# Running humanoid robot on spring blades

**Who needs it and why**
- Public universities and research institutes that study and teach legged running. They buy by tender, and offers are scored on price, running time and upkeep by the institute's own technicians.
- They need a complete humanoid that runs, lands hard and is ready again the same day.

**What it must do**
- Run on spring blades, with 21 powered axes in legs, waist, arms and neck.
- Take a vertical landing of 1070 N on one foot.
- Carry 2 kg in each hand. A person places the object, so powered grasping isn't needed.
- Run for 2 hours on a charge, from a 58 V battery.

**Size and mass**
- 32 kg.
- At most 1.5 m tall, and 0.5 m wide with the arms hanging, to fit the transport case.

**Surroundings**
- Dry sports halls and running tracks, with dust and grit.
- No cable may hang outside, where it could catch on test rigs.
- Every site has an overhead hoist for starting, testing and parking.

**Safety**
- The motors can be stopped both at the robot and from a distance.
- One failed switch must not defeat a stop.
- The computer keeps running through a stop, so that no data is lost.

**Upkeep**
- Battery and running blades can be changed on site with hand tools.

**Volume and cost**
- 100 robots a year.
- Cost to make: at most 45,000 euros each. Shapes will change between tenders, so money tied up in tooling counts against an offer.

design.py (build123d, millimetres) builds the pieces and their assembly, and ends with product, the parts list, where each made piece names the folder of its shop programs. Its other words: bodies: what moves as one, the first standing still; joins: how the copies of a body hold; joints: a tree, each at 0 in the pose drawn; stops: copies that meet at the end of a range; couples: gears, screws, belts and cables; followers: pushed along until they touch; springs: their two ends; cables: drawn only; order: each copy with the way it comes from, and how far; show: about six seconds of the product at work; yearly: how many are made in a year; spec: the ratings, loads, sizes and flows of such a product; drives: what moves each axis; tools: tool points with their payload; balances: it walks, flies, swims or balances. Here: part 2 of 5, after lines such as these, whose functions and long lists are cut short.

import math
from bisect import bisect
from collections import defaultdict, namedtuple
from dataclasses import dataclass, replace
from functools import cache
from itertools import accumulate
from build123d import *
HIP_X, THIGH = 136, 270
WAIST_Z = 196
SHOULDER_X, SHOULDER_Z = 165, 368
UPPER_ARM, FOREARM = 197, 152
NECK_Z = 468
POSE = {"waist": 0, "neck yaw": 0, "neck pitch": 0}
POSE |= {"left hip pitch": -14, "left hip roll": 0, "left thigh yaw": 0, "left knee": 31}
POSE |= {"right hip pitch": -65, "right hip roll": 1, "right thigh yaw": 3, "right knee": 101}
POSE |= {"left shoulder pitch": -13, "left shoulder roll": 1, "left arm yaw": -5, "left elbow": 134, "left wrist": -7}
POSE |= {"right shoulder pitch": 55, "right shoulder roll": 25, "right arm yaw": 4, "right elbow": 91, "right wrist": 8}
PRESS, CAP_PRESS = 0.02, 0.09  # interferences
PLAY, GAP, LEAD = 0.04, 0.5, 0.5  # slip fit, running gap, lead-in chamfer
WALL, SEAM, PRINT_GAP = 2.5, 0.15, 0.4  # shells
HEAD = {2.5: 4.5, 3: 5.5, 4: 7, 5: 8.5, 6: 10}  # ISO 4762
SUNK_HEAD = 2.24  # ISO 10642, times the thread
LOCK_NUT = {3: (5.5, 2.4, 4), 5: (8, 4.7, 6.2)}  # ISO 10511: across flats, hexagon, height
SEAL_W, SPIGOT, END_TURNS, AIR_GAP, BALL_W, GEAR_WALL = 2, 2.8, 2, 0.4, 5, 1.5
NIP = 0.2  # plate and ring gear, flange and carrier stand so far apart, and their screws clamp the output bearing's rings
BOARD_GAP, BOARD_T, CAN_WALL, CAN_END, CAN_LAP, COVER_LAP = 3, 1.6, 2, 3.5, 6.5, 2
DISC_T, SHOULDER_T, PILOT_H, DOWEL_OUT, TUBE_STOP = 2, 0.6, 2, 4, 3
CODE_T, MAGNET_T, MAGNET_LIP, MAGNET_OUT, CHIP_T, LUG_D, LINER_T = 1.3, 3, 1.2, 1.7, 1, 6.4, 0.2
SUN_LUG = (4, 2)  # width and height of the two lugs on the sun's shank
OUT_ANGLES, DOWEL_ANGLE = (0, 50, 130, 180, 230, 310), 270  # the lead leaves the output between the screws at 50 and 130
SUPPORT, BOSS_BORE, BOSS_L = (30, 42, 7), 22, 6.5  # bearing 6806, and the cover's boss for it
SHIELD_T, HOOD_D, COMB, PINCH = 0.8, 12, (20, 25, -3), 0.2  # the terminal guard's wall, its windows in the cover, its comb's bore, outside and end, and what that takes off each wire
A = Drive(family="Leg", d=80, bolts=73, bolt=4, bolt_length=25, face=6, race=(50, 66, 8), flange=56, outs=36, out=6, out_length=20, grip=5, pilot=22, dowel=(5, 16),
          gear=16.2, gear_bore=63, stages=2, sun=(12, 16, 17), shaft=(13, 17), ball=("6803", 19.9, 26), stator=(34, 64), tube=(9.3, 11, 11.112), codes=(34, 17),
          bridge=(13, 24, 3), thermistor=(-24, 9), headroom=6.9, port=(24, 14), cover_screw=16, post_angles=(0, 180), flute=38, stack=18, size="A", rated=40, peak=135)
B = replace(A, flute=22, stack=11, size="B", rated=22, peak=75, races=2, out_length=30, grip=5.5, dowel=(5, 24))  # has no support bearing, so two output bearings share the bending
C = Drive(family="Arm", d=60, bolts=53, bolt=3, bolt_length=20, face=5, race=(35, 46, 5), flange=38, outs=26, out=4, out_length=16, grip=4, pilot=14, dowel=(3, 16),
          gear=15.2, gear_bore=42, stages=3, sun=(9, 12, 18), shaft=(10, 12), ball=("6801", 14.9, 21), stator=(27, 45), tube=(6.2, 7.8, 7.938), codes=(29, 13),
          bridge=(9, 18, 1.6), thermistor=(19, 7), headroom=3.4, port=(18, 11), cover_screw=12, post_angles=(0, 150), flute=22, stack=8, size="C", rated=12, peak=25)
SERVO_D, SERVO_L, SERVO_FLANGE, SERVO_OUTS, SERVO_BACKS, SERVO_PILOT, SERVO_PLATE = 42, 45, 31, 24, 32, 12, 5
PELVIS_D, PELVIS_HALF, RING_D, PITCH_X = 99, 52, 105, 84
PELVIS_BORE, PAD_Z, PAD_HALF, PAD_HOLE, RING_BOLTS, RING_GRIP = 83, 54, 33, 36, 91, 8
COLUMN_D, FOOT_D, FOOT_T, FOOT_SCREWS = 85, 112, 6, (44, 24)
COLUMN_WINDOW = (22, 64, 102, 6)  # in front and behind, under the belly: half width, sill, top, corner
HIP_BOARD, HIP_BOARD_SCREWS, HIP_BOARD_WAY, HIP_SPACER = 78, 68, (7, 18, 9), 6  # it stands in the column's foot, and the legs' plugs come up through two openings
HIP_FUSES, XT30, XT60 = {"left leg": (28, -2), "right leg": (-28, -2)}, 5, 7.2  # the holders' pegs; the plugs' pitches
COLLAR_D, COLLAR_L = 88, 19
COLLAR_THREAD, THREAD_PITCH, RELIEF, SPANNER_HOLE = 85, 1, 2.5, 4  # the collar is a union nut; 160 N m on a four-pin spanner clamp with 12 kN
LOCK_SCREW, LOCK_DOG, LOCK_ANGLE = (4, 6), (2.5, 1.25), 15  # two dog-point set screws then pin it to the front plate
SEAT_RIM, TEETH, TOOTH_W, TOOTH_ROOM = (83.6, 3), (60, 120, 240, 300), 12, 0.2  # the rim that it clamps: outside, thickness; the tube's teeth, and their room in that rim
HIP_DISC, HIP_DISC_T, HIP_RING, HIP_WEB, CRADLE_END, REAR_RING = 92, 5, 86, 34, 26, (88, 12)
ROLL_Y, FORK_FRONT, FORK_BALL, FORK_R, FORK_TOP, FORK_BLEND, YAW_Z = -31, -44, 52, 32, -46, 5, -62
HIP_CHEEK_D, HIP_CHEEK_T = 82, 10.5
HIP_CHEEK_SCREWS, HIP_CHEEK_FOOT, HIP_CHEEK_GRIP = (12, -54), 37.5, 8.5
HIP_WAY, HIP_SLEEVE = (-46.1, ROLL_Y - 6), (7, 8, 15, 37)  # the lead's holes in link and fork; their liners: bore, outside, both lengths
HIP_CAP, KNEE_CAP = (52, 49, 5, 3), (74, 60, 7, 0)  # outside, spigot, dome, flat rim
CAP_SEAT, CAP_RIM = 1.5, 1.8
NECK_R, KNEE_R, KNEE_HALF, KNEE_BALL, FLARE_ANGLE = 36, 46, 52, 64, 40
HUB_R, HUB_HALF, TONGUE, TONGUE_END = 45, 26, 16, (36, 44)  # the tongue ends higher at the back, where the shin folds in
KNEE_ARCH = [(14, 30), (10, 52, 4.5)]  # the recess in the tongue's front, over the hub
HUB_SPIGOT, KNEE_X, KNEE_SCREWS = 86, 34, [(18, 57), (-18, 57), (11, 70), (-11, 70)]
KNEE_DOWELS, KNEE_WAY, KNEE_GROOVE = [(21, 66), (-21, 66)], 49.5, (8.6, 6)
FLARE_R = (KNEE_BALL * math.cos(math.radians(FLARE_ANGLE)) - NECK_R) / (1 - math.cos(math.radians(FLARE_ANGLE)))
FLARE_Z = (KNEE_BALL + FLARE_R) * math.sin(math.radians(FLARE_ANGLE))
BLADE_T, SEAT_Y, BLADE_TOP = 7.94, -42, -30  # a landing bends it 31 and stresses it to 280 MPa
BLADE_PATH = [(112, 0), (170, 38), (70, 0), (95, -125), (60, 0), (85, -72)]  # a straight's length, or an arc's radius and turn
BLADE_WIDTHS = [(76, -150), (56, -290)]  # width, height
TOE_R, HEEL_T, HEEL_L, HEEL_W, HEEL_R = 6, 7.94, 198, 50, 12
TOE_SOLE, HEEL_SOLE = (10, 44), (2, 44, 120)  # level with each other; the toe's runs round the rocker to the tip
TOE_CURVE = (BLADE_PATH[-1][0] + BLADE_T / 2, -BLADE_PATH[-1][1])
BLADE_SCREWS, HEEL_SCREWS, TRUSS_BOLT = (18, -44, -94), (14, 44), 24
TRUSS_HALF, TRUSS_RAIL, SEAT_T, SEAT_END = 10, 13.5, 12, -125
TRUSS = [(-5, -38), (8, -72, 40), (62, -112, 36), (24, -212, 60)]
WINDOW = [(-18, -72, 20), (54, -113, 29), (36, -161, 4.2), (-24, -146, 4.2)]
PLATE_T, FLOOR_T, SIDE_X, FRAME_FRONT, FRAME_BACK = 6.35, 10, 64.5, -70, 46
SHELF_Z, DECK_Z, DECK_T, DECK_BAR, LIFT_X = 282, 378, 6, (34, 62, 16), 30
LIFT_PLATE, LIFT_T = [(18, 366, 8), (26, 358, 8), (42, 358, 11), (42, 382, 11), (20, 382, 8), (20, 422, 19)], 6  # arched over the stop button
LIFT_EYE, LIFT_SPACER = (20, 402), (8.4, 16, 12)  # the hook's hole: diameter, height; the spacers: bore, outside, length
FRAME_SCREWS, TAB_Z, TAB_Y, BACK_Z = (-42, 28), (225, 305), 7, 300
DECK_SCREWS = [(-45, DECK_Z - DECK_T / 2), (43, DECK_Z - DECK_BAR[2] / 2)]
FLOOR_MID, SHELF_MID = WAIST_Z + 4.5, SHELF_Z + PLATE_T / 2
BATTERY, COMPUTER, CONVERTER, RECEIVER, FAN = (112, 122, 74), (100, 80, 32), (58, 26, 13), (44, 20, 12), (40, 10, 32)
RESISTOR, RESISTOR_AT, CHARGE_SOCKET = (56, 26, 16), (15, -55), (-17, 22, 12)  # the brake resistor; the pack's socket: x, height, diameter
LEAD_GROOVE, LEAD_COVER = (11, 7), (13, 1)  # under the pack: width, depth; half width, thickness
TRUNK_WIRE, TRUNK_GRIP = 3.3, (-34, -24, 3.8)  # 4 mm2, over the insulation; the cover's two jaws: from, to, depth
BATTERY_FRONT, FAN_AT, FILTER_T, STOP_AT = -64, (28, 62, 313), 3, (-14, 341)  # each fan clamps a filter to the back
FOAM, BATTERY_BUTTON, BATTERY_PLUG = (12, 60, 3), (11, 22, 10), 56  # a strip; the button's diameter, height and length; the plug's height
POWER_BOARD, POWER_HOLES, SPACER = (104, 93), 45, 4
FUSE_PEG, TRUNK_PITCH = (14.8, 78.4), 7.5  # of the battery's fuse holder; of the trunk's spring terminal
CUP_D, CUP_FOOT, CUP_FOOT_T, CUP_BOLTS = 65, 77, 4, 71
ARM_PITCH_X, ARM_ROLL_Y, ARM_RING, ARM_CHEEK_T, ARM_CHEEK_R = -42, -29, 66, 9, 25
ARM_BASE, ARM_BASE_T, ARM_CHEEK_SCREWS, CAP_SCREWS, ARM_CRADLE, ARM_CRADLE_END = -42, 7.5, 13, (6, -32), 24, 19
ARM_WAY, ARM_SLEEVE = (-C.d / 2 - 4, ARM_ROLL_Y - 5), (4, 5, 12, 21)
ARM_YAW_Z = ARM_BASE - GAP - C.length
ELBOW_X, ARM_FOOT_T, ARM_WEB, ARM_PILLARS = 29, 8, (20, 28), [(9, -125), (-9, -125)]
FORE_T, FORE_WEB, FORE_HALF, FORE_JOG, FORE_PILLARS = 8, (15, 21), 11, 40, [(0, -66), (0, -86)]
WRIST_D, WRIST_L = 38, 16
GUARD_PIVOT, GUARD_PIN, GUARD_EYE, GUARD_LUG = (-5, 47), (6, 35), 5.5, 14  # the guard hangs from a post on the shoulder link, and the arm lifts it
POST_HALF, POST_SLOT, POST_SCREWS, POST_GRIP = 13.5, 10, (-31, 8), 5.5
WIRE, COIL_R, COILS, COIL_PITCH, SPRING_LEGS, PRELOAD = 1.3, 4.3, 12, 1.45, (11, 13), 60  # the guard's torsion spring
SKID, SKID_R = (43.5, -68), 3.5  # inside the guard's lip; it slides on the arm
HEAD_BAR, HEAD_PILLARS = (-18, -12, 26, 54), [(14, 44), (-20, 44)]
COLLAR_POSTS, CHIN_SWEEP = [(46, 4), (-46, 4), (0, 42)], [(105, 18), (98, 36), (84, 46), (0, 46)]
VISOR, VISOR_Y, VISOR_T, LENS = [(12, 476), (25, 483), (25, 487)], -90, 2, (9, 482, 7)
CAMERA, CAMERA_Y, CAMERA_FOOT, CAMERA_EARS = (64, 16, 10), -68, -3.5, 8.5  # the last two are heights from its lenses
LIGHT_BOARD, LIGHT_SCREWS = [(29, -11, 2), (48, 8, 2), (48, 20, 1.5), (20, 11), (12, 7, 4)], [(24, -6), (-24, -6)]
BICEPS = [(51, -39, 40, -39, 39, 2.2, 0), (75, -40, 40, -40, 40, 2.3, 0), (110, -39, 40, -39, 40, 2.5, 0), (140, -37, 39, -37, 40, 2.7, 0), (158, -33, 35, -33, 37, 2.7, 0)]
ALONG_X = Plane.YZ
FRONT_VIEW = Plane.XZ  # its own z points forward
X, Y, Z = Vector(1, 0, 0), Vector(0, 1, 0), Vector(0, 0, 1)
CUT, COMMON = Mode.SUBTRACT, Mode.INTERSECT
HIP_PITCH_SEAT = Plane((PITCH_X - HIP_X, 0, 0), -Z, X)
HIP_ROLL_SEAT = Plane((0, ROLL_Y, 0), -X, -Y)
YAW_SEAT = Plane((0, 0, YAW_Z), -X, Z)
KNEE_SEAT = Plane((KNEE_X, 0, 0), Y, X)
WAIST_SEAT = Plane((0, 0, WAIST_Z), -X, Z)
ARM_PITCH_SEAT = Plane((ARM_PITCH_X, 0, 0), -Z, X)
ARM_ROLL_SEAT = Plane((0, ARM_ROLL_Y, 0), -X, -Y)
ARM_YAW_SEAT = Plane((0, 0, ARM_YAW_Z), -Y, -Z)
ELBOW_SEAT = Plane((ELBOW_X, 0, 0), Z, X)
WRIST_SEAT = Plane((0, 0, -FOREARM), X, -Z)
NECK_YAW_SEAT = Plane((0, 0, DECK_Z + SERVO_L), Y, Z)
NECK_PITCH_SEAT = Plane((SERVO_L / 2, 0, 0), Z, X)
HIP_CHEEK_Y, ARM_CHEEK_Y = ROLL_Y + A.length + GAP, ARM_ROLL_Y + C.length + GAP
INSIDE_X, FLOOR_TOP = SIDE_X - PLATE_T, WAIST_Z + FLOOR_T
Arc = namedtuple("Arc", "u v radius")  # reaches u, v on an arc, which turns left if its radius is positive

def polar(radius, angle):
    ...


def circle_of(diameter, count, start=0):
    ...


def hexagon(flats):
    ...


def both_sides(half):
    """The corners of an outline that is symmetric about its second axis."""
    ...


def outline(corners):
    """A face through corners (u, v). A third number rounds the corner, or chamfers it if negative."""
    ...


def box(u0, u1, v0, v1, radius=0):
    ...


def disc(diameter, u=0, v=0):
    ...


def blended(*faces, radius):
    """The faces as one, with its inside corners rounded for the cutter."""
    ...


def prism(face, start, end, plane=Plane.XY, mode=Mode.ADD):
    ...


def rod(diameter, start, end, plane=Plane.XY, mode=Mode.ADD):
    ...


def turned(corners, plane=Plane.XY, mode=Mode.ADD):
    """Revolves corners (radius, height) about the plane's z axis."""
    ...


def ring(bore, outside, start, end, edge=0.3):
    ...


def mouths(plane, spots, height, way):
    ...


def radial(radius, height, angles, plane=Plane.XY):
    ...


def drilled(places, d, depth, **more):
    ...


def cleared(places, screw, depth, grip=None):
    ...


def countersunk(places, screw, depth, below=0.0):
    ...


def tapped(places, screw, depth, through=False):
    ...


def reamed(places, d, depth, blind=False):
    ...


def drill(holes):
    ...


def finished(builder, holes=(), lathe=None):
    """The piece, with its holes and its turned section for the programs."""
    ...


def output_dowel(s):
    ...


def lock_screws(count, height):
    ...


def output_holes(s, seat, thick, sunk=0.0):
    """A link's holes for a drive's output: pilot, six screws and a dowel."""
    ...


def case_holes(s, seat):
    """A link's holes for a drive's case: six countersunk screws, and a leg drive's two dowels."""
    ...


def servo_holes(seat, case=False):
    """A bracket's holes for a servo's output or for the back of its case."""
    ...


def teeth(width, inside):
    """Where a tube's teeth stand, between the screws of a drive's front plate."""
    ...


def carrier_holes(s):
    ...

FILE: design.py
def stage_width(s):
    """The planets' stages share what the carrier's web leaves of the ring gear."""
    return (s.boss_from - s.race_to - 5) / s.stages


def make_planet_carrier(s):
    front, back = -s.race_from - NIP, -s.race_to
    hub, rim, bore, web, planet = (s.race[0] + PRESS / 2) / 2, s.gear_bore / 2 - 0.4, s.tube[1] / 2 + GAP, back - 5, (s.gear_bore - s.sun[2]) / 2
    with BuildPart() as part:
        turned([(s.pilot / 2, front, -0.3), (hub, front, -0.3), (hub, back), (hub + 2, back), (hub + 2, back - 1.6), (rim, back - 1.6), (rim, web), (bore, web), (bore, front - 3.3), (s.pilot / 2, front - 3.3)])
        for spot in circle_of(s.sun[2] + planet, 4, 45):
            prism(disc(planet / 3, *spot), web, -s.boss_from)
            for k in range(s.stages):
                prism(disc(planet - 0.8, *spot), web - k * stage_width(s) - GAP, web - (k + 1) * stage_width(s))
        drill(carrier_holes(s) + drilled(mouths(Plane.XY, output_dowel(s), front, -1), s.dowel[0] + PLAY / 2, 6, slot=(*polar(1, DOWEL_ANGLE), 0)))  # the pilot centres it; the dowel, in a radial slot, only turns it
    return part.part


def make_sun_gear(s):
    """The first stage's; z = 0 is the shoulder of its shank."""
    (bore, shank, outside), (width, height), length = s.sun, SUN_LUG, s.stator_from - GAP - s.boss_from - 0.2
    with BuildPart() as part:
        turned([(bore / 2, stage_width(s) - GAP), (outside / 2, stage_width(s) - GAP, -0.3), (outside / 2, 0), (shank / 2, 0), (shank / 2, -length, -0.3), (bore / 2, -length)])
        prism((disc(s.boss - 1) & box(-20, 20, -width / 2, width / 2)) - disc(bore + 1), -height, 0)
    return part.part


def make_stator(s):
    (bore, outside), front, back = (d / 2 for d in s.stator), -s.stator_from - END_TURNS, -s.stator_to + END_TURNS
    with BuildPart() as part:
        turned([(bore, front, -0.3), (bore + 3, front), (bore + 3, front + 1.5), (outside - 1.5, front + 1.5), (outside - 1.5, front), (outside, front), (outside, back),
                (outside - 1.5, back), (outside - 1.5, back - 1.5), (bore + 3, back - 1.5), (bore + 3, back), (bore, back)])
        add([Rot(0, 0, 30 * k + 15) * Solid.make_box(outside - bore, 1.2, s.stack + 8, Plane((bore + 3.5, -0.6, back - 4))) for k in range(12)], mode=CUT)
    return part.part


def make_magnet_ring(s):
    with BuildPart() as part:
        turned(ring(s.stator[1] + 2 * AIR_GAP, s.room - 4, END_TURNS - s.stator_to, SHOULDER_T - s.stator_from))
    return part.part


def make_code_disc(s):
    """Two tracks of 32 and 31 pole pairs, whose field dies out within 2 of its face. Its hub stands on the rear bearing."""
    bore, hub, rim, foot = (s.shaft[1] + PLAY) / 2, s.shaft[1] / 2 + 1.2, s.codes[0] / 2, s.code_end - s.ball_depths[1] - BALL_W
    with BuildPart() as part:
        turned([(bore, 0), (rim, 0), (rim, CODE_T), (hub, CODE_T), (hub, foot), (bore, foot)])
    return part.part


def make_output_magnet(s):
    """Two poles. It lies in the board's middle hole, level with its chip, and its rounded lip keeps the liner in and the lead off the tube's edge."""
    bore, seat, rim = s.liner[0] / 2, (s.tube[1] + PLAY) / 2, s.codes[1] / 2
    with BuildPart() as part:
        turned([(bore, 0, 1.1), (rim, 0), (rim, MAGNET_T), (seat, MAGNET_T), (seat, MAGNET_LIP), (bore, MAGNET_LIP)])
    return part.part


def servo_threads(case):
    return tapped(mouths(Plane.XY, circle_of(SERVO_BACKS, 4, 45), -SERVO_L, 1) if case else mouths(Plane.XY, circle_of(SERVO_OUTS, 6), 0, -1), 3, 6)


def make_servo_case():
    pilot, well = (SERVO_PILOT - PLAY) / 2, SERVO_FLANGE / 2 + 0.05
    with BuildPart() as part:
        turned([(well, -1), (SERVO_D / 2, -1, -1), (SERVO_D / 2, -SERVO_L, -1), (pilot, -SERVO_L), (pilot, -SERVO_L - PILOT_H, -LEAD), (3, -SERVO_L - PILOT_H), (3, -10), (well, -10)])
        drill(servo_threads(True))
    return part.part


def make_servo_output():
    pilot = (SERVO_PILOT - PLAY) / 2
    with BuildPart() as part:
        turned([(3, PILOT_H), (pilot, PILOT_H, -LEAD), (pilot, 0), (SERVO_FLANGE / 2, 0, -0.3), (SERVO_FLANGE / 2, -9.95), (3, -9.95)])
        drill(servo_threads(False))
    return part.part


# ======== Pelvis and legs


def column_feet():
    return [(x * FOOT_SCREWS[0], y * FOOT_SCREWS[1]) for x in (1, -1) for y in (1, -1)]


def hip_board_holes():
    return circle_of(HIP_BOARD_SCREWS, 4, 45)


def make_hip_board():
    near, far, half = HIP_BOARD_WAY
    with BuildPart() as part:
        rod(HIP_BOARD, 0, BOARD_T)
        for face in (box(near, far, -half, half, 2), box(-far, -near, -half, half, 2), *(disc(2.4, *spot) for spot in HIP_FUSES.values()), *(disc(3.2, *spot) for spot in hip_board_holes())):
            prism(face, 0, BOARD_T, mode=CUT)
    return part.part


def make_pelvis():
    holes = tapped(mouths(Plane.XY, column_feet(), PAD_Z, -1), 5, 12) + reamed(mouths(Plane.XY, [(0, 0)], PAD_Z, -1), PAD_HOLE, PAD_Z - 35)
    holes += tapped(mouths(Plane.XY, hip_board_holes(), PAD_Z, -1), 3, 10)
    for way in (1, -1):
        holes += tapped(mouths(ALONG_X, circle_of(RING_BOLTS, 6, 30), way * PELVIS_HALF, -way), 4, 10)
    low = polar(PELVIS_D / 2, 20)
    with BuildPart() as part:
        prism(outline([(0, -PELVIS_D / 2), Arc(*low, PELVIS_D / 2), (PAD_HALF, PAD_Z, 3), (-PAD_HALF, PAD_Z, 3), (-low[0], low[1]), Arc(0, -PELVIS_D / 2, PELVIS_D / 2)]), -PELVIS_HALF, PELVIS_HALF, ALONG_X)
        rod(PELVIS_BORE - 1, -PELVIS_HALF, PELVIS_HALF, ALONG_X, CUT)
        for way in (1, -1):
            holes += reamed(mouths(ALONG_X, [(0, 0)], way * PELVIS_HALF, -way), PELVIS_BORE, 5)
        drill(holes)
    return finished(part, holes)


def make_pelvis_ring():
    foot, outside, bore, spigot = PELVIS_HALF - PITCH_X, RING_D / 2, (A.d + 2 * PLAY) / 2, (PELVIS_BORE - PLAY) / 2
    holes = case_holes(A, Plane.XY) + cleared(mouths(Plane.XY, circle_of(RING_BOLTS, 6), -1, -1), 4, -1 - foot, RING_GRIP)
    with BuildPart() as part:
        lathe = turned([(A.window / 2, -1, -LEAD), (outside - 3, -1), (outside, -7), (outside, -9), (outside - 0.7, -10.5), (outside, -12), (outside, foot + 5), (PELVIS_D / 2 + 1.5, foot), (spigot, foot),
                        (spigot, foot - 3, -LEAD), (bore, foot - 3, -0.3), (bore, -A.face), (A.window / 2, -A.face)])
        drill(holes)
    return finished(part, holes, lathe)


def collar_spigot(top, wider=0.0):
    """The threaded end of a tube whose drive has its output face at that height, from the bore outward."""
    thread, bore, tip, seat = COLLAR_THREAD / 2, (B.d + 2 * PLAY) / 2, top - B.face - 0.3, top - B.face - SEAT_RIM[1]
    return [(bore + wider, top - 32), (bore, top - 30)] * bool(wider) + [(bore, tip, -0.3), (SEAT_RIM[0] / 2, tip), (SEAT_RIM[0] / 2, seat), (thread, seat - 0.7), (thread, top - COLLAR_L + RELIEF),
            (thread - 0.75, top - COLLAR_L + RELIEF), (thread - 0.75, top - COLLAR_L), (COLLAR_D / 2, top - COLLAR_L, -0.3)]


def leave_teeth(seat):
    """Cuts a tube's end down to the seat of the drive's rim."""
    prism(disc(COLLAR_D + 2) - teeth(TOOTH_W, B.d / 2 - 4), -B.face - SEAT_RIM[1], 0, seat, CUT)


def collar_thread(male, top=0):
    return [{"male": male, "d": COLLAR_THREAD, "pitch": THREAD_PITCH, "from": [0, 0, top - B.face - (SEAT_RIM[1] if male else RELIEF)], "to": [0, 0, top - COLLAR_L + (RELIEF if male else 2 * SEAM)]}]


def make_drive_collar():
    thread, end, holes = COLLAR_THREAD / 2, 2 * SEAM - COLLAR_L, drilled(mouths(Plane.XY, circle_of(B.bolts, 4, 45), -1, -1), SPANNER_HOLE, B.face - 1)
    holes += tapped(lock_screws(4, -1), LOCK_SCREW[0], B.face - 1, through=True)  # of two pairs, one always misses the plate's screws
    with BuildPart() as part:
        lathe = turned([(B.window / 2, -1, -LEAD), (COLLAR_D / 2, -1, -LEAD), (COLLAR_D / 2, end, -0.3), (thread, end), (thread, -B.face - RELIEF), (thread + 0.1, -B.face - RELIEF),
                        (thread + 0.1, -B.face), (B.window / 2, -B.face)])
        drill(holes)
    return finished(part, holes, lathe)


def make_waist_column():
    holes = cleared(mouths(Plane.XY, column_feet(), PAD_Z + FOOT_T, -1), 5, FOOT_T) + tapped(radial(FOOT_D / 2, PAD_Z + FOOT_T / 2, [90]), 3, 8)
    bore, (half, sill, top, corner) = (B.d + 2 * PLAY) / 2 + GAP, COLUMN_WINDOW
    with BuildPart() as part:
        lathe = turned(collar_spigot(WAIST_Z, GAP) + [(COLLAR_D / 2, WAIST_Z - COLLAR_L - 4), (COLUMN_D / 2, WAIST_Z - COLLAR_L - 10), (COLUMN_D / 2, PAD_Z + FOOT_T, 1), (FOOT_D / 2, PAD_Z + FOOT_T, -LEAD),
                                                 (FOOT_D / 2, PAD_Z, -LEAD), (bore, PAD_Z, -LEAD)])
        leave_teeth(WAIST_SEAT)
        prism(box(-half, half, sill, top, corner), -FOOT_D, FOOT_D, FRONT_VIEW, CUT)
        drill(holes)
    return finished(part, holes, lathe)


def roll_link(s, pitch_seat, roll_seat, ring_d, web, cradle_end, bore):
    """A plate on one drive's output, with the ring and the cradle that carry the next drive across it."""
    back, front, face = pitch_seat.origin.X, -roll_seat.origin.Y - 1, -roll_seat.origin.Y - s.face
    prism(blended(disc(ring_d), box(back, 0, -web, web), radius=8), -cradle_end, front, FRONT_VIEW)
    prism(box(-s.d / 4, s.d, -s.d, s.d), -cradle_end - 1, face, FRONT_VIEW, CUT)
    rod(bore, -cradle_end - 1, face, FRONT_VIEW, CUT)
    rod(s.window, 0, front + 1, FRONT_VIEW, CUT)
    return output_holes(s, pitch_seat, -back - s.d / 2 + 0.3 * s.outs) + case_holes(s, roll_seat)


def make_hip_link():
    """Cradle and rear ring are bored in line. The ring holds the end of the roll drive's can and the rim of its cover, and takes the support bearing's load off the can."""
    back, (ring_d, width), bore = HIP_PITCH_SEAT.origin.X, REAR_RING, A.d + PLAY
    end = CRADLE_END + width
    with BuildPart() as part:
        holes = roll_link(A, HIP_PITCH_SEAT, HIP_ROLL_SEAT, HIP_RING, HIP_WEB, CRADLE_END, bore - 1)
        for way in (1, -1):
            prism(box(back, 0, ROLL_Y + A.face, end), way * HIP_WEB, way * ring_d, mode=CUT)
        prism(blended(disc(ring_d), box(back + HIP_DISC_T, 0, -HIP_WEB, HIP_WEB), radius=8), -end, -CRADLE_END, FRONT_VIEW)
        rod(HIP_DISC, back, back + HIP_DISC_T, ALONG_X)
        prism(disc(17, HIP_WAY[0] + 4), -CRADLE_END, -HIP_DISC, FRONT_VIEW, CUT)
        holes += reamed([((0, end, 0), -Y)], bore, end - ROLL_Y - A.face) + drilled([((HIP_WAY[0], CRADLE_END, 0), -Y)], HIP_SLEEVE[1] + 0.1, CRADLE_END - 6, blind=True)
        drill(holes)
    return finished(part, holes)


def make_hip_fork():
    thigh, thick = COLLAR_D / 2, ROLL_Y - FORK_FRONT
    swell, crown = polar(FORK_BALL, -22), polar(FORK_BALL, 42)
    holes = output_holes(A, HIP_ROLL_SEAT, thick, CAP_SEAT) + output_holes(B, YAW_SEAT, FORK_TOP - YAW_Z)
    holes += reamed(mouths(FRONT_VIEW, [(0, 0)], -FORK_FRONT, -1), HIP_CAP[1], CAP_SEAT)
    holes += tapped(mouths(FRONT_VIEW, [(x * HIP_CHEEK_SCREWS[0], HIP_CHEEK_SCREWS[1]) for x in (1, -1)], -HIP_CHEEK_FOOT, 1), 5, 12.5)
    holes += drilled([((0, HIP_WAY[1], YAW_Z), Z)], HIP_SLEEVE[1] + 0.1, -YAW_Z - B.pilot / 2 + 1)
    with BuildPart() as part:
        lathe = turned([(0, YAW_Z), (thigh, YAW_Z, -LEAD), (thigh, YAW_Z + 8), Arc(*swell, -140), Arc(*crown, FORK_BALL), (0, crown[1])])
        prism(outline([(FORK_R, 0), Arc(-FORK_R, 0, FORK_R), (-FORK_R, FORK_TOP - 4, 14), (-thigh - 2, YAW_Z + 1.5), (-thigh - 2, YAW_Z), (thigh + 2, YAW_Z), (thigh + 2, YAW_Z + 1.5), (FORK_R, FORK_TOP - 4, 14)]),
              -HIP_CHEEK_FOOT, -FORK_FRONT + 0.05, FRONT_VIEW, COMMON)
        prism(box(ROLL_Y, 80, FORK_TOP, 80, FORK_BLEND), -80, 80, ALONG_X, CUT)
        prism(box(-4.2, 4.2, HIP_WAY[1] - 4.2, 0, 4.1), YAW_Z - 1, YAW_Z + 12, mode=CUT)
        drill(holes)
    return finished(part, holes, lathe)


def support_seat(plane, start, end):
    """A plain bore from the face at start to the one at end. The support bearing's outer ring slides in it, so only the output bearing locates the joint."""
    return reamed(mouths(plane, [(0, 0)], start, math.copysign(1, end - start)), SUPPORT[1] + PLAY / 2, abs(end - start))


def cheek_screws(y):
    return [((x * HIP_CHEEK_SCREWS[0], y, HIP_CHEEK_SCREWS[1]), -Y) for x in (1, -1)]


def make_hip_cheek():
    """Its foot reaches forward under the roll drive, to the fork."""
    inside, outside = HIP_CHEEK_Y, HIP_CHEEK_Y + HIP_CHEEK_T
    with BuildPart() as part:
        prism(blended(disc(HIP_CHEEK_D), box(-22, 22, YAW_Z, 0, 4), radius=12), -inside, -outside, FRONT_VIEW)
        prism(box(-22, 22, YAW_Z, FORK_TOP, 4), -HIP_CHEEK_FOOT, -inside, FRONT_VIEW)
        holes = support_seat(FRONT_VIEW, -inside, -outside) + reamed(mouths(FRONT_VIEW, [(0, 0)], -outside, 1), HIP_CAP[1], CAP_SEAT)
        holes += cleared(cheek_screws(outside), 5, outside - HIP_CHEEK_FOOT, HIP_CHEEK_GRIP)
        drill(holes)
    return finished(part, holes)


def make_cap(outside, spigot, dome, rim):
    """The chamfer under its rim takes the blade that prises it off."""
    r, seat, foot = outside / 2, (spigot + CAP_PRESS) / 2, outside / 2 - rim
    with BuildPart() as part:
        lathe = turned([(0, -CAP_SEAT + 0.2), (seat, -CAP_SEAT + 0.2, -0.3), (seat, 0), (r, 0, -LEAD), (r, CAP_RIM), (foot, CAP_RIM), Arc(0, dome, (foot * foot + (dome - CAP_RIM) ** 2) / (2 * (dome - CAP_RIM)))])
    return finished(part, (), lathe)


def knee_outline():
    """The knee seen from the side: a drum that runs out into the thigh."""
    neck = NECK_R + GAP
    sweep = (FLARE_Z ** 2 + neck ** 2 - KNEE_R ** 2) / (2 * (KNEE_R - neck))
    y, z = polar(KNEE_R, math.degrees(math.atan2(FLARE_Z, neck + sweep)))
    return outline([(0, -KNEE_R), Arc(y, z, KNEE_R), Arc(neck, FLARE_Z, -sweep), (-neck, FLARE_Z), Arc(-y, z, -sweep), Arc(0, -KNEE_R, KNEE_R)])


def make_thigh():
    """A tapered tube about the knee's vertical, with a tongue between the knee's cheeks."""
    top, floor, rim = THIGH + YAW_Z, FLARE_Z + 8, COLLAR_D / 2
    flare = FLARE_Z - math.sqrt(FLARE_R ** 2 - (FLARE_R + NECK_R - rim) ** 2)
    holes = cleared(mouths(ALONG_X, KNEE_SCREWS, TONGUE, -1), 5, 2 * TONGUE) + reamed(mouths(ALONG_X, KNEE_DOWELS, TONGUE, -1), 5 - PRESS, 10, blind=True)
    with BuildPart() as part:
        lathe = turned(collar_spigot(top) + [(rim, top - COLLAR_L - 3), (rim - 0.8, top - B.length + 8, 160), (NECK_R, FLARE_Z), Arc(rim, flare, FLARE_R), (rim, 32), (0, 32), (0, floor), (NECK_R - 3, floor), (B.d / 2 + PLAY, top - B.length - 1)])
        prism(box(-80, 80, 0, FLARE_Z) - knee_outline(), -80, 80, ALONG_X, CUT)
        rod(2 * (HUB_R + 1.5), -80, 80, ALONG_X, CUT)
        prism(outline([(-80, 0), (80, 0), (80, TONGUE_END[1]), (0, TONGUE_END[1]), (0, TONGUE_END[0]), (-80, TONGUE_END[0])]), -80, 80, ALONG_X, CUT)
        for way in (1, -1):
            prism(box(-80, 80, 0, FLARE_Z), way * TONGUE, way * 80, ALONG_X, CUT)
        prism(outline(both_sides(KNEE_ARCH)), NECK_R + 1, 80, FRONT_VIEW, CUT)
        leave_teeth(YAW_SEAT.offset(THIGH))
        holes += drilled([((6, 0, 45), Z)], 12, floor - 44)
        prism(box(-4.5, 4.5, 40, 66, 4.4), 6, TONGUE + 1, ALONG_X, CUT)
        drill(holes)
    return finished(part, holes, lathe)


def knee_swell():
    """The section whose turn about the thigh's axis gives the outside of both cheeks."""
    return [(0, -KNEE_BALL), Arc(*polar(KNEE_BALL, FLARE_ANGLE), KNEE_BALL), Arc(NECK_R, FLARE_Z, -FLARE_R), (0, FLARE_Z)]


def knee_cheek(way):
    turned(knee_swell(), Plane.XY.rotated((0, 0, 90 + 90 * way)))
    prism(knee_outline() & box(-80, 80, -80, FLARE_Z - PLAY), way * TONGUE, way * KNEE_HALF, ALONG_X, COMMON)
    prism(disc(2 * (HUB_R + 1.5)) + box(-80, 80, -80, TONGUE_END[0]), 0, way * (HUB_HALF + GAP), ALONG_X, CUT)
    return reamed(mouths(ALONG_X, [(0, 0)], way * KNEE_HALF, -way), KNEE_CAP[1], CAP_SEAT)


def make_knee_drive_cheek():
    with BuildPart() as part:
        holes = knee_cheek(1) + output_holes(A, KNEE_SEAT, KNEE_HALF - KNEE_X, CAP_SEAT) + tapped(mouths(ALONG_X, KNEE_SCREWS, TONGUE, 1), 5, 9)
        holes += reamed(mouths(ALONG_X, KNEE_DOWELS, TONGUE, 1), 5.02, 7, blind=True)
        rod(HUB_SPIGOT + 1.5, 0, KNEE_X, ALONG_X, CUT)
        prism(box(-KNEE_GROOVE[0] / 2, KNEE_GROOVE[0] / 2, -3, KNEE_WAY + 2.5, 3.2), 0, KNEE_X + KNEE_GROOVE[1], ALONG_X, CUT)
        drill(holes)
    return finished(part, holes)


def make_knee_bearing_cheek():
    floor = KNEE_X - A.length - GAP
    with BuildPart() as part:
        holes = knee_cheek(-1) + support_seat(ALONG_X, floor, -KNEE_HALF) + cleared(mouths(ALONG_X, KNEE_SCREWS, -KNEE_HALF + 6, 1), 5, KNEE_HALF - 6 - TONGUE, 5)
        rod(A.d + 2, 0, floor, ALONG_X, CUT)
        drill(holes)
    return finished(part, holes)


def blade_line(offset=0.0):
    """Place and heading at each end of the blade's straights and arcs, offset toward its back."""
    (y, z), heading, stations = (SEAT_Y - BLADE_T / 2, BLADE_TOP), 0, []
    for size, turn in [(0, 0)] + BLADE_PATH:
        chord = 2 * size * math.sin(math.radians(abs(turn)) / 2) if turn else size
        y, z, heading = y + polar(chord, heading + turn / 2 - 90)[0], z + polar(chord, heading + turn / 2 - 90)[1], heading + turn
        stations.append((y + polar(offset, heading)[0], z + polar(offset, heading)[1], heading, math.copysign(size, turn) - offset if turn else 0))
    return stations


def blade_strip(front, back, first=0):
    down, up = blade_line(front)[first:], blade_line(back)[first:]
    corners = [down[0][:2]] + [Arc(y, z, r) if r else (y, z) for y, z, _, r in down[1:]] + [up[-1][:2]]
    return outline(corners + [Arc(*end[:2], -start[3]) if start[3] else end[:2] for start, end in zip(up[:0:-1], up[-2::-1])])


def foot_plane():
    """The underside of the blade's flat foot: x across, y toward the heel, z up."""
    y, z, heading, _ = blade_line(BLADE_T / 2)[5]
    return Plane((0, y, z), X, Vector(0, *polar(-1, heading)))


def truss_plane():
    """The blade's front where the truss is bolted down: z points into the truss."""
    radius = BLADE_PATH[1][0]
    y, z = polar(-radius - BLADE_T / 2, TRUSS_BOLT)
    return Plane((0, SEAT_Y - BLADE_T / 2 + radius + y, BLADE_TOP - BLADE_PATH[0][0] + z), X, Vector(0, *polar(1, TRUSS_BOLT)))


def make_shin_bracket():
    radius, bend = BLADE_PATH[1][0] - BLADE_T / 2, BLADE_TOP - BLADE_PATH[0][0]
    tip, across, nut = blade_line(BLADE_T / 2)[2], BLADE_SCREWS[0], truss_plane().offset(BLADE_T + TRUSS_RAIL)
    seat = blended(disc(2 * HUB_R), outline([(SEAT_Y, 0), (SEAT_Y, SEAT_END, 1), (SEAT_Y + SEAT_T, SEAT_END, 5), (SEAT_Y + SEAT_T, 0)]), radius=6)
    truss = outline([(SEAT_Y, 0), (SEAT_Y, bend), Arc(*tip[:2], radius), (tip[0] + 4, tip[1] + 3), *TRUSS[::-1]])
    holes = case_holes(A, KNEE_SEAT) + tapped([((x * across, SEAT_Y, BLADE_SCREWS[1]), Y) for x in (1, -1)], 6, SEAT_T + 3, through=True)
    holes += cleared([((x * across, SEAT_Y, BLADE_SCREWS[2]), Y) for x in (1, -1)], 6, SEAT_T) + cleared(mouths(truss_plane(), [(0, 0)], BLADE_T, 1), 5, TRUSS_RAIL + 0.5)
    with BuildPart() as part:
        prism(seat, -HUB_HALF, HUB_HALF, ALONG_X)
        prism(blended(truss, disc(2 * HUB_R), radius=8) - [outline(WINDOW), truss_window(nut)], -TRUSS_HALF, TRUSS_HALF, ALONG_X)
        rod(HUB_SPIGOT, 0, KNEE_X - 1, ALONG_X)
        rod(A.window, 0, KNEE_X, ALONG_X, CUT)
        holes += reamed(mouths(ALONG_X, [(0, 0)], -HUB_HALF, 1), A.d + 2 * PLAY, HUB_HALF + KNEE_X - A.face)
        drill(holes)
    return finished(part, holes)


def truss_window(nut):
    high, low = (Vector(0, *polar(along, TRUSS_BOLT + 90)) + nut.origin for along in (50, -30))
    return outline([(high.Y, high.Z, 4), (low.Y, low.Z, 3.3), (35, -169, 4)])


def blade_front():
    (wide, high), (narrow, low) = BLADE_WIDTHS
    return outline(both_sides([(wide / 2, BLADE_TOP, 8), (wide / 2, high, 300), (narrow / 2, low, 200), (narrow / 2, -500)]))


def make_blade():
    across, half, (y, z, heading, _) = BLADE_SCREWS[0], BLADE_WIDTHS[1][0] / 2 + 0.01, blade_line()[-1]
    toe = Plane((0, y, z), X, Vector(0, *polar(1, heading)))
    holes = cleared([((x * across, SEAT_Y - BLADE_T, BLADE_SCREWS[1]), Y) for x in (1, -1)], 6, BLADE_T) + tapped([((x * across, SEAT_Y, BLADE_SCREWS[2]), -Y) for x in (1, -1)], 6, BLADE_T, through=True)
    holes += countersunk(mouths(truss_plane(), [(0, 0)], 0, 1), 5, BLADE_T + 0.3) + tapped(mouths(foot_plane(), [(0, v) for v in HEEL_SCREWS], 0, 1), 6, BLADE_T, through=True)
    with BuildPart() as part:
        prism(blade_strip(-BLADE_T / 2, BLADE_T / 2), -50, 50, ALONG_X)
        prism(blade_front(), -200, 200, FRONT_VIEW, COMMON)
        prism(box(-50, 50, -TOE_R, 10) - box(-half, half, -100, 0.01, TOE_R), -10, 10, toe, CUT)
        drill(holes)
    return finished(part, holes)


def make_heel_leaf():
    holes = countersunk(mouths(Plane.XY, [(0, v) for v in HEEL_SCREWS], -HEEL_T, 1), 6, HEEL_T)
    with BuildPart() as part:
        prism(box(-HEEL_W / 2, HEEL_W / 2, 0, HEEL_L, HEEL_R), -HEEL_T, 0)
        drill(holes)
    return finished(part, holes)


def make_heel_sole():
    thick, width, length = HEEL_SOLE
    with BuildPart() as part:
        prism(box(-width / 2, width / 2, HEEL_L - 3 - length, HEEL_L - 3, HEEL_R - 3), -HEEL_T - thick, -HEEL_T)
    return part.part


def make_toe_sole():
    """Lies under the toe's curve, drawn from the foot's flat."""
    (thick, width), (radius, turn) = TOE_SOLE, TOE_CURVE
    with BuildPart() as part:
        revolve(FRONT_VIEW * box(-width / 2, width / 2, -thick, 0), Axis((0, 0, radius), -X), turn)
    return part.part


# ======== Torso frame


def edge_holes(ys, z, screw):
    return [hole for way in (1, -1) for hole in tapped(mouths(ALONG_X, [(y, z) for y in ys], way * INSIDE_X, -way), screw, 11)]


def board_holes(z):
    return tapped([((x * POWER_HOLES, FRAME_FRONT, z), Y) for x in (1, -1)], 3, 8)


def lead_cover(gap, past=0):
    half = LEAD_COVER[0] - gap
    return box(-half, half, FRAME_FRONT - past, half, 4)


def make_lead_cover():
    """Lies flush in the floor and keeps the pack off the trunk, whose two power wires its jaws grip."""
    (start, end, depth), inside, outside = TRUNK_GRIP, TRUNK_WIRE - PINCH / 2, (LEAD_GROOVE[0] - PRINT_GAP) / 2
    with BuildPart() as part:
        prism(lead_cover(0), 0, LEAD_COVER[1])
        for way in (1, -1):
            prism(outline([(way * inside, 0), (way * inside, -depth, -0.8), (way * outside, -depth), (way * outside, 0)]), -start, -end, FRONT_VIEW)
    return part.part

def make_torso_floor():
    middle = FLOOR_MID
    holes = output_holes(B, WAIST_SEAT, FLOOR_T) + board_holes(middle) + edge_holes(FRAME_SCREWS, middle, 4)
    holes += tapped([((x, FRAME_BACK, middle), -Y) for x in (30, 12, -12, -30)], 3, 8) + reamed(mouths(Plane.XY, [(x * 30, BATTERY_FRONT - 2) for x in (1, -1)], FLOOR_TOP, -1), 4 - PRESS, FLOOR_T)
    with BuildPart() as part:
        prism(box(-INSIDE_X, INSIDE_X, FRAME_FRONT, FRAME_BACK, 3), WAIST_Z, FLOOR_TOP)
        prism(box(-LEAD_GROOVE[0] / 2, LEAD_GROOVE[0] / 2, FRAME_FRONT - 9, 0, 3), FLOOR_TOP - LEAD_GROOVE[1], FLOOR_TOP + 1, mode=CUT)
        prism(lead_cover(-0.2, 9), FLOOR_TOP - LEAD_COVER[1], FLOOR_TOP + 1, mode=CUT)
        for way in (1, -1):
            prism(box(*sorted((way * 30, way * 44)), -34, 24, 5), WAIST_Z - 1, FLOOR_TOP + 1, mode=CUT)
        drill(holes)
    return finished(part, holes)


def make_torso_side():
    """The left one; its holes go right through, so the right one is the same plate."""
    floor, shelf = ([(y, z) for y in FRAME_SCREWS] for z in (FLOOR_MID, SHELF_MID))
    cup = [(y, SHOULDER_Z + z) for y, z in circle_of(CUP_BOLTS, 4, 45)]
    holes = cleared(mouths(ALONG_X, floor, PLATE_T, -1), 4, PLATE_T) + tapped(mouths(ALONG_X, cup + [(TAB_Y, z) for z in TAB_Z], PLATE_T, -1), 3, PLATE_T, through=True)
    holes += cleared(mouths(ALONG_X, shelf + DECK_SCREWS, PLATE_T, -1), 3, PLATE_T)
    holes += tapped([((PLATE_T / 2, FRAME_BACK + 4, BACK_Z), -Y)], 3, 8) + reamed(mouths(ALONG_X, [(0, SHOULDER_Z)], PLATE_T, -1), SUPPORT[0] + 0.03, PLATE_T)
    with BuildPart() as part:
        prism(outline([(-54, WAIST_Z - 1.5, 4), (FRAME_BACK - 8, WAIST_Z - 1.5, 4), (FRAME_BACK + 4, 250, 20), (FRAME_BACK + 4, 382, 10), (26, 404, 10), (-26, 404, 10), (-54, 382, 8)]), 0, PLATE_T, ALONG_X)
        prism(box(-40, 30, 236, 272, 8), -1, PLATE_T + 1, ALONG_X, CUT)
        prism(box(-42, -6, 296, 326, 8), -1, PLATE_T + 1, ALONG_X, CUT)
        prism(box(-C.port[0] / 2, C.port[0] / 2, SHOULDER_Z - C.d / 2, SHOULDER_Z - C.d / 2 + C.port[1], 4), -1, PLATE_T + 1, ALONG_X, CUT)
        drill(holes)
    return finished(part, holes)


def feet_of(size, y=0):
    return [(x * (size[0] / 2 - 4), y) for x in (1, -1)]


def make_shelf():
    middle, top = SHELF_MID, SHELF_Z + PLATE_T
    holes = edge_holes(FRAME_SCREWS, middle, 3) + board_holes(middle) + tapped([((x * 20, FRAME_BACK, middle), -Y) for x in (1, -1)], 3, 8)
    holes += tapped(mouths(Plane.XY, feet_of(COMPUTER, -30) + feet_of(COMPUTER, 18) + [(RESISTOR_AT[0] + x, y) for x, y in feet_of(RESISTOR, RESISTOR_AT[1])], top, -1), 3, PLATE_T, through=True)
    with BuildPart() as part:
        prism(box(-INSIDE_X, INSIDE_X, FRAME_FRONT, FRAME_BACK, 3) - [box(-36, 36, -34, 28, 8), box(-38, -18, -62, -46, 6)], SHELF_Z, top)
        drill(holes)
    return finished(part, holes)


def make_deck():
    front, back, thick = DECK_BAR
    holes = [hole for y, z in DECK_SCREWS for hole in edge_holes([y], z, 3)] + tapped([((x * LIFT_X, back, DECK_Z - thick / 2), -Y) for x in (1, -1)], 8, 15)
    holes += countersunk(mouths(NECK_YAW_SEAT, circle_of(SERVO_BACKS, 4, 45), -SERVO_L - DECK_T, 1), 3, DECK_T) + reamed(mouths(Plane.XY, [(0, 0)], DECK_Z, -1), SERVO_PILOT, DECK_T)
    holes += tapped(mouths(Plane.XY, COLLAR_POSTS[:2] + feet_of(CONVERTER, -32) + feet_of(RECEIVER, 22), DECK_Z, -1), 3, DECK_T, through=True) + tapped(mouths(Plane.XY, COLLAR_POSTS[2:], DECK_Z, -1), 3, 8)
    with BuildPart() as part:
        prism(outline(both_sides([(30, -38, 4), (42, -52, 3), (INSIDE_X, -52, 3), (INSIDE_X, -20, 2), (INSIDE_X - 6, -20, 3.5), (INSIDE_X - 6, 20, 3.5), (INSIDE_X, 20, 2), (INSIDE_X, 51, 2), (41, back, 4)])), DECK_Z - thick, DECK_Z)
        prism(box(-80, 80, -80, front), DECK_Z - thick - 1, DECK_Z - DECK_T, mode=CUT)
        drill(holes)
    return finished(part, holes)


def make_unit(size, feet, ear=3):
    """A bought box, standing on z = 0, with a screw ear at each side."""
    (x, y, z) = size
    with BuildPart() as part:
        prism(box(-x / 2, x / 2, -y / 2, y / 2, 2), 0, ear)
        prism(box(-x / 2 + 8, x / 2 - 8, -y / 2, y / 2, 2), 0, z)
        drill(cleared(mouths(Plane.XY, feet, ear, -1), 3, ear))
    return part.part


def make_computer():
    with BuildPart() as part:
        add(make_unit(COMPUTER, feet_of(COMPUTER, -30) + feet_of(COMPUTER, 18)))
        for k in range(-5, 6):
            prism(box(7 * k - 2.2, 7 * k + 2.2, -50, 50), COMPUTER[2] - 10, COMPUTER[2] + 1, mode=CUT)
    return part.part


def make_battery():
    """Its button and its charging socket stand in holes of the door."""
    x, y, z = BATTERY
    with BuildPart() as part:
        prism(box(-x / 2, x / 2, 0, y, 8), 0, z)
        prism(box(-25, 25, y - 8, y + 1), BATTERY_PLUG - 8, BATTERY_PLUG + 8, mode=CUT)
        prism(disc(BATTERY_BUTTON[0], 0, BATTERY_BUTTON[1]), -y, -y - BATTERY_BUTTON[2], FRONT_VIEW)
        prism(disc(CHARGE_SOCKET[2], *CHARGE_SOCKET[:2]) - disc(CHARGE_SOCKET[2] - 4, *CHARGE_SOCKET[:2]), -y, -y - BATTERY_BUTTON[2], FRONT_VIEW)
    return part.part


def make_foam_strip():
    width, length, thick = FOAM
    with BuildPart() as part:
        prism(box(-width / 2, width / 2, -length / 2, length / 2), 0, thick)
    return part.part


def make_fan():
    side, thick, holes = FAN
    with BuildPart() as part:
        prism(box(-side / 2, side / 2, -side / 2, side / 2, 3) - [disc(side - 2), *(disc(3.4, *spot) for spot in circle_of(holes * math.sqrt(2), 4, 45))], 0, thick)
        rod(18, 0, thick - 1)
        add([Rot(0, 0, 90 * k) * Solid.make_box(side / 2 - 0.5, 2, 1.5, Plane((0, -1, 0))) for k in range(4)])
    return part.part


def make_fan_filter():
    """A framed mesh between fan and back."""
    side, _, holes = FAN
    with BuildPart() as part:
        prism(box(-side / 2, side / 2, -side / 2, side / 2, 3) - [disc(3.4, *spot) for spot in circle_of(holes * math.sqrt(2), 4, 45)], 0, FILTER_T)
    return part.part


def make_stop_button():
    """A 16 mm mushroom button without its nut, in a panel that lies from z = -4 to 0."""
    with BuildPart() as part:
        turned([(0, -26), (7.5, -26), (7.5, -9), (8, -9), (8, 0), (10, 0), (10, 3), (6, 3), (6, 8), (14, 8), (14, 14, 4), (0, 15)])
    return part.part


def make_button_nut():
    with BuildPart() as part:
        turned(ring(16, 21, -8, -4))
    return part.part


def lift_seats():
    """Where the lifting bracket's spacers stand on the deck's bar."""
    return [Plane((way * LIFT_X, DECK_BAR[1], DECK_Z - DECK_BAR[2] / 2), Z, Y) for way in (1, -1)]


def lift_screws():
    return [place for seat in lift_seats() for place in mouths(seat, [(0, 0)], LIFT_SPACER[2] + LIFT_T, -1)]


def make_lifting_bracket():
    """Its screws clamp it to the deck through the back's holes, so that friction carries the robot."""
    near, holes = DECK_BAR[1] + LIFT_SPACER[2], countersunk(lift_screws(), 8, LIFT_T)
    with BuildPart() as part:
        prism(outline(both_sides(LIFT_PLATE)) - disc(LIFT_EYE[0], 0, LIFT_EYE[1]), -near - LIFT_T, -near, FRONT_VIEW)
        drill(holes)
    return finished(part, holes)


def make_power_board():
    width, height = POWER_BOARD
    with BuildPart() as part:
        prism(box(-width / 2, width / 2, 0, height, 3) - [box(-9, 9, -5, 11, 2), disc(2.4, *FUSE_PEG), *(disc(3.2, *spot) for spot in power_board_holes())], 0, BOARD_T)
    return part.part


def power_board_holes():
    return [(x * POWER_HOLES, z - WAIST_Z) for x in (1, -1) for z in (FLOOR_MID, SHELF_MID)]


# ======== Arm and neck links


def make_arm_cup():
    foot, bore = -C.length - GAP, (C.d + 2 * PLAY) / 2
    holes = case_holes(C, Plane.XY) + cleared(mouths(Plane.XY, circle_of(CUP_BOLTS, 4, 45), foot, 1), 3, CUP_FOOT_T)
    with BuildPart() as part:
        lathe = turned([(C.window / 2, -1, -LEAD), (CUP_D / 2 - 0.4, -1, -1), (CUP_D / 2 - 0.4, foot + CUP_FOOT_T), (CUP_FOOT / 2, foot + CUP_FOOT_T, -0.3), (CUP_FOOT / 2, foot, -0.3), (bore, foot, -LEAD), (bore, -C.face), (C.window / 2, -C.face)])
        drill(holes)
    return finished(part, holes, lathe)


def make_shoulder_link():
    back = ARM_PITCH_SEAT.origin.X
    with BuildPart() as part:
        holes = roll_link(C, ARM_PITCH_SEAT, ARM_ROLL_SEAT, ARM_RING, ARM_CRADLE, ARM_CRADLE_END, C.d + 0.4)
        prism(box(-40, 40, -40, 40) - disc(C.flange - 0.4), back - 1, back + 6.5, ALONG_X, CUT)
        holes += drilled([((ARM_WAY[0], ARM_CRADLE_END, 0), -Y)], ARM_SLEEVE[1] + 0.1, 16, blind=True)
        for way in (1, -1):
            holes += tapped(post_screws(way * ARM_CRADLE, way), 3, 6.5)
        drill(holes)
    return finished(part, holes)


def post_screws(z, way=1):
    return mouths(Plane.XY, [(POST_SCREWS[0], y * POST_SCREWS[1]) for y in (1, -1)], z, -way)


def make_guard_post():
    (x, z), foot, arch = GUARD_PIVOT, ARM_PITCH_SEAT.origin.X + 6.5, ARM_RING / 2 + 1.2
    front, back = (Vector(x, z) + polar(GUARD_EYE, angle) for angle in (-20, 135))
    holes = cleared(post_screws(ARM_CRADLE + 14), 3, 14, POST_GRIP) + reamed(mouths(FRONT_VIEW, [GUARD_PIVOT], POST_HALF, -1), GUARD_PIN[0] - PRESS, 2 * POST_HALF)
    with BuildPart() as part:
        prism(outline([(foot, ARM_CRADLE), (foot + 8.5, ARM_CRADLE), polar(arch, 125), Arc(*polar(arch, 101), -arch), (front.X, front.Y), Arc(back.X, back.Y, GUARD_EYE), (foot, ARM_CRADLE + 5.5)]), -POST_HALF, POST_HALF, FRONT_VIEW)
        prism(box(-60, 60, -POST_SLOT, POST_SLOT), z - COIL_R - WIRE / 2, z + 20, mode=CUT)
        drill(holes)
    return finished(part, holes)


def guard_lift(roll):
    """The angle at which the guard's skid lies on the arm."""
    (x, z), (u, v), (across, up) = GUARD_PIVOT, SKID, polar(1, roll)
    short = BICEPS[0][2] + SKID_R - x * across - z * up
    return round(roll - math.degrees(math.acos(short / math.dist(SKID, GUARD_PIVOT)) + math.atan2(v - z, u - x)), 2)


def spring_wire(lift):
    """From the leg that lies on the post, round the pin, to the leg under which the guard's bar lies."""
    turns = COILS + lift / 360
    coil = Edge.make_helix(COIL_PITCH, COIL_PITCH * turns, COIL_R).moved(Location(FRONT_VIEW.offset(-COIL_PITCH * turns / 2)) * Rot(0, 0, -90))
    first = Edge.make_spline([coil @ 0 - X * SPRING_LEGS[0], coil @ 0], [X, coil % 0])
    way = X.rotate(Axis.Y, -lift)
    return Wire([first, coil, Edge.make_spline([coil @ 1, coil @ 1 + way * SPRING_LEGS[1]], [coil % 1, way])])


def make_guard_spring(side):
    path = spring_wire(guard_lift(POSE[side + " shoulder roll"]))
    with BuildPart() as part:
        sweep(Plane(path @ 0, z_dir=path % 0) * disc(WIRE), path)
    return part.part


def cap_holes(y, way):
    return tapped([((x * CAP_SCREWS[0], y, CAP_SCREWS[1]), Y * way) for x in (1, -1)], 3, ARM_CHEEK_T + GAP, through=True)


def arm_cheek(start, end):
    prism(blended(disc(2 * ARM_CHEEK_R), box(-18, 18, ARM_BASE, 0), radius=8), -start, -end, FRONT_VIEW)


def make_shoulder_fork():
    front, top = -ARM_CHEEK_Y - ARM_CHEEK_T, ARM_BASE + ARM_BASE_T
    holes = output_holes(C, ARM_ROLL_SEAT, ARM_ROLL_Y - front) + cap_holes(front, 1) + tapped(mouths(Plane.XY, circle_of(CUP_BOLTS, 4, 45), ARM_BASE, 1), 3, ARM_BASE_T, through=True)
    holes += reamed(mouths(Plane.XY, [(0, 0)], ARM_BASE, 1), SUPPORT[0] + 0.03, ARM_BASE_T) + tapped([((x * ARM_CHEEK_SCREWS, ARM_CHEEK_Y, ARM_BASE + ARM_BASE_T / 2), -Y) for x in (1, -1)], 3, 9)
    holes += drilled([((0, ARM_WAY[1], ARM_BASE), Z)], ARM_SLEEVE[1] + 0.1, -ARM_BASE - C.pilot / 2 + 1)
    with BuildPart() as part:
        prism((disc(CUP_FOOT) & box(-36, 36, ARM_ROLL_Y, ARM_CHEEK_Y)).face(), ARM_BASE, top)
        arm_cheek(front, ARM_ROLL_Y)
        prism(box(-3, 3, ARM_WAY[1] - 3, 0, 2.9), ARM_BASE - 1, top + 1, mode=CUT)
        drill(holes)
    return finished(part, holes)


def make_shoulder_cheek():
    outside = ARM_CHEEK_Y + ARM_CHEEK_T
    with BuildPart() as part:
        arm_cheek(ARM_CHEEK_Y, outside)
        holes = support_seat(FRONT_VIEW, -ARM_CHEEK_Y, -outside) + cap_holes(outside, -1)
        holes += cleared([((x * ARM_CHEEK_SCREWS, outside, ARM_BASE + ARM_BASE_T / 2), -Y) for x in (1, -1)], 3, ARM_CHEEK_T, 5)
        drill(holes)
    return finished(part, holes)


def make_upper_arm_link():
    elbow, (inside, outside) = Plane(ELBOW_SEAT.origin - Z * UPPER_ARM, Z, X), ARM_WEB
    holes = output_holes(replace(C, grip=0), ARM_YAW_SEAT, ARM_FOOT_T) + case_holes(C, elbow) + cleared(mouths(ALONG_X, ARM_PILLARS, outside, -1), 3, outside - inside)
    with BuildPart() as part:
        prism(blended(disc(ARM_RING, 0, -UPPER_ARM), outline(both_sides([(19, ARM_YAW_Z), (19, ARM_YAW_Z - 12, 8), (10, -UPPER_ARM + 30), (10, -UPPER_ARM)])), radius=4), inside, outside, ALONG_X)
        rod(C.d + 0.4, 0, ELBOW_X - C.face, ALONG_X.shift_origin((0, 0, -UPPER_ARM)), CUT)
        rod(C.window, 0, ELBOW_X, ALONG_X.shift_origin((0, 0, -UPPER_ARM)), CUT)
        prism(outline([(outside, -19), (outside, 19), (0, 19), Arc(-19, 0, 19), Arc(0, -19, 19)]), ARM_YAW_Z - ARM_FOOT_T, ARM_YAW_Z)
        drill(holes)
    return finished(part, holes)


def make_forearm_link():
    (inside, outside), end, face = FORE_WEB, -FOREARM + SERVO_L, ELBOW_X + FORE_T
    holes = output_holes(C, ELBOW_SEAT, FORE_T + 0.5) + servo_holes(WRIST_SEAT, case=True) + cleared(mouths(ALONG_X, FORE_PILLARS, outside, -1), 3, outside - inside)
    plate = (disc(2 * outside + 6) & box(-30, outside, -17, 17)).face()
    with BuildPart() as part:
        prism(blended(disc(C.flange), box(-FORE_HALF, FORE_HALF, end, 0), box(-20, 20, end, end + SERVO_PLATE), radius=8), inside, face, ALONG_X)
        prism(outline([(ELBOW_X, 30), (ELBOW_X, -FORE_JOG), (inside, -FORE_JOG), (inside, end), (outside, end), (outside, -FORE_JOG - 9), (face, -FORE_JOG - 9), (face, 30)]), -30, 30, FRONT_VIEW, COMMON)
        prism(box(-30, 30, -30, 30) - plate, end, end + SERVO_PLATE + 8, mode=CUT)
        prism(plate, end, end + SERVO_PLATE)
        drill(holes)
    return finished(part, holes)


def wrist_screws():
    return radial(WRIST_D / 2, -11, (150, 210))


def make_wrist_flange():
    holes = cleared(mouths(Plane.XY, circle_of(SERVO_OUTS, 6), 0, -1), 3, SERVO_PLATE) + tapped(wrist_screws(), 3, 4.5, through=True)
    with BuildPart() as part:
        lathe = turned([(SERVO_PILOT / 2, 0, -LEAD), (WRIST_D / 2, 0, -0.3), (WRIST_D / 2, -WRIST_L, -1), (15.3, -WRIST_L, -0.3), (15.3, -SERVO_PLATE), (SERVO_PILOT / 2, -SERVO_PLATE)])
        drill(holes)
    return finished(part, holes, lathe)


def make_neck_bracket():
    foot, back = NECK_YAW_SEAT.origin.Z, -SERVO_L / 2
    holes = servo_holes(NECK_YAW_SEAT) + servo_holes(Plane(NECK_PITCH_SEAT.origin + Z * NECK_Z, Z, X), case=True)
    with BuildPart() as part:
        prism(outline([(back, 16), (back, -16), (0, -16), Arc(16, 0, 16), Arc(0, 16, 16)]), foot, foot + SERVO_PLATE)
        prism(outline([(16, foot), (16, NECK_Z + 17, 6), (-16, NECK_Z + 17, 6), (-16, foot)]), back - SERVO_PLATE, back, ALONG_X)
        drill(holes)
    return finished(part, holes)


def make_head_frame():
    front, back, low, high = HEAD_BAR
    face = SERVO_L / 2
    holes = servo_holes(NECK_PITCH_SEAT) + cleared([((x, back, z), -Y) for x, z in HEAD_PILLARS], 3, back - front)
    with BuildPart() as part:
        prism(outline([(front, high), (front, 0), Arc(0, front, -front), Arc(-front, 0, -front), (back, high)]), face, face + SERVO_PLATE, ALONG_X)
        prism(box(-27, face + 1, low + 10, high), -front, -back, FRONT_VIEW)
        drill(holes)
    return finished(part, holes)


def make_camera():
    width, height, depth = CAMERA
    with BuildPart() as part:
        prism(box(-width / 2, width / 2, CAMERA_FOOT + height / 2, CAMERA_FOOT + height, 2), 0, 3)
        prism(box(-width / 2 + 12, width / 2 - 12, CAMERA_FOOT, CAMERA_FOOT + height, 2), 0, depth)
        for way in (1, -1):
            prism(disc(LENS[2] - 0.6, way * LENS[0]), 0, CAMERA_Y - VISOR_Y - 1)
        drill(cleared(mouths(Plane.XY, feet_of(CAMERA, CAMERA_EARS), 3, -1), 3, 3))
    return part.part


def make_light_board():
    """Follows the back edge of the light guide."""
    with BuildPart() as part:
        prism(outline(both_sides(LIGHT_BOARD)) - [disc(3.2, *spot) for spot in LIGHT_SCREWS], 0, BOARD_T)
    return part.part


# ======== Standard parts


@cache
def make_screw(standard, d, length):
    head = {"ISO4762": HEAD.get(d), "ISO7380": {2.5: 4.7, 3: 5.7, 4: 7.6, 6: 10.5}.get(d), "TAPPING": 5.5, "ISO10642": SUNK_HEAD * d}[standard] / 2
    high = d if standard == "ISO4762" else 0.55 * d if standard == "ISO7380" else 2.4
    with BuildPart() as part:
        if standard == "ISO10642":
            turned([(0, -length), (d / 2, -length, -0.1 * d), (d / 2, d / 2 - head), (head, 0), (0, 0)])
        else:
            turned([(0, -length), (d / 2, -length, -0.12 * d), (d / 2, 0), (head, 0), (head, high, -0.1 * d if standard == "ISO4762" else -0.7 * high), (0, high)])
    return part.part


@cache
def make_dowel(d, length):
    with BuildPart() as part:
        turned([(0, 0), (d / 2, 0, -0.1 * d), (d / 2, length, -0.1 * d), (0, length)])
    return part.part


def make_lock_screw():
    """ISO 4028; z = 0 is the shoulder behind its dog."""
    (d, length), (dog, tip) = LOCK_SCREW, LOCK_DOG
    with BuildPart() as part:
        turned([(0, -tip), (dog / 2, -tip, -0.1), (dog / 2, 0), (d / 2, 0, -0.3), (d / 2, length - tip, -0.3), (0, length - tip)])
        prism(hexagon(2), length - tip - 2, length, mode=CUT)
    return part.part


def make_lock_nut(d):
    flats, body, height = LOCK_NUT[d]
    with BuildPart() as part:
        prism(hexagon(flats) - disc(d), 0, body)
        turned([(d / 2, body), (0.47 * flats, body), (0.47 * flats, height, -0.4), (d / 2, height)])
    return part.part
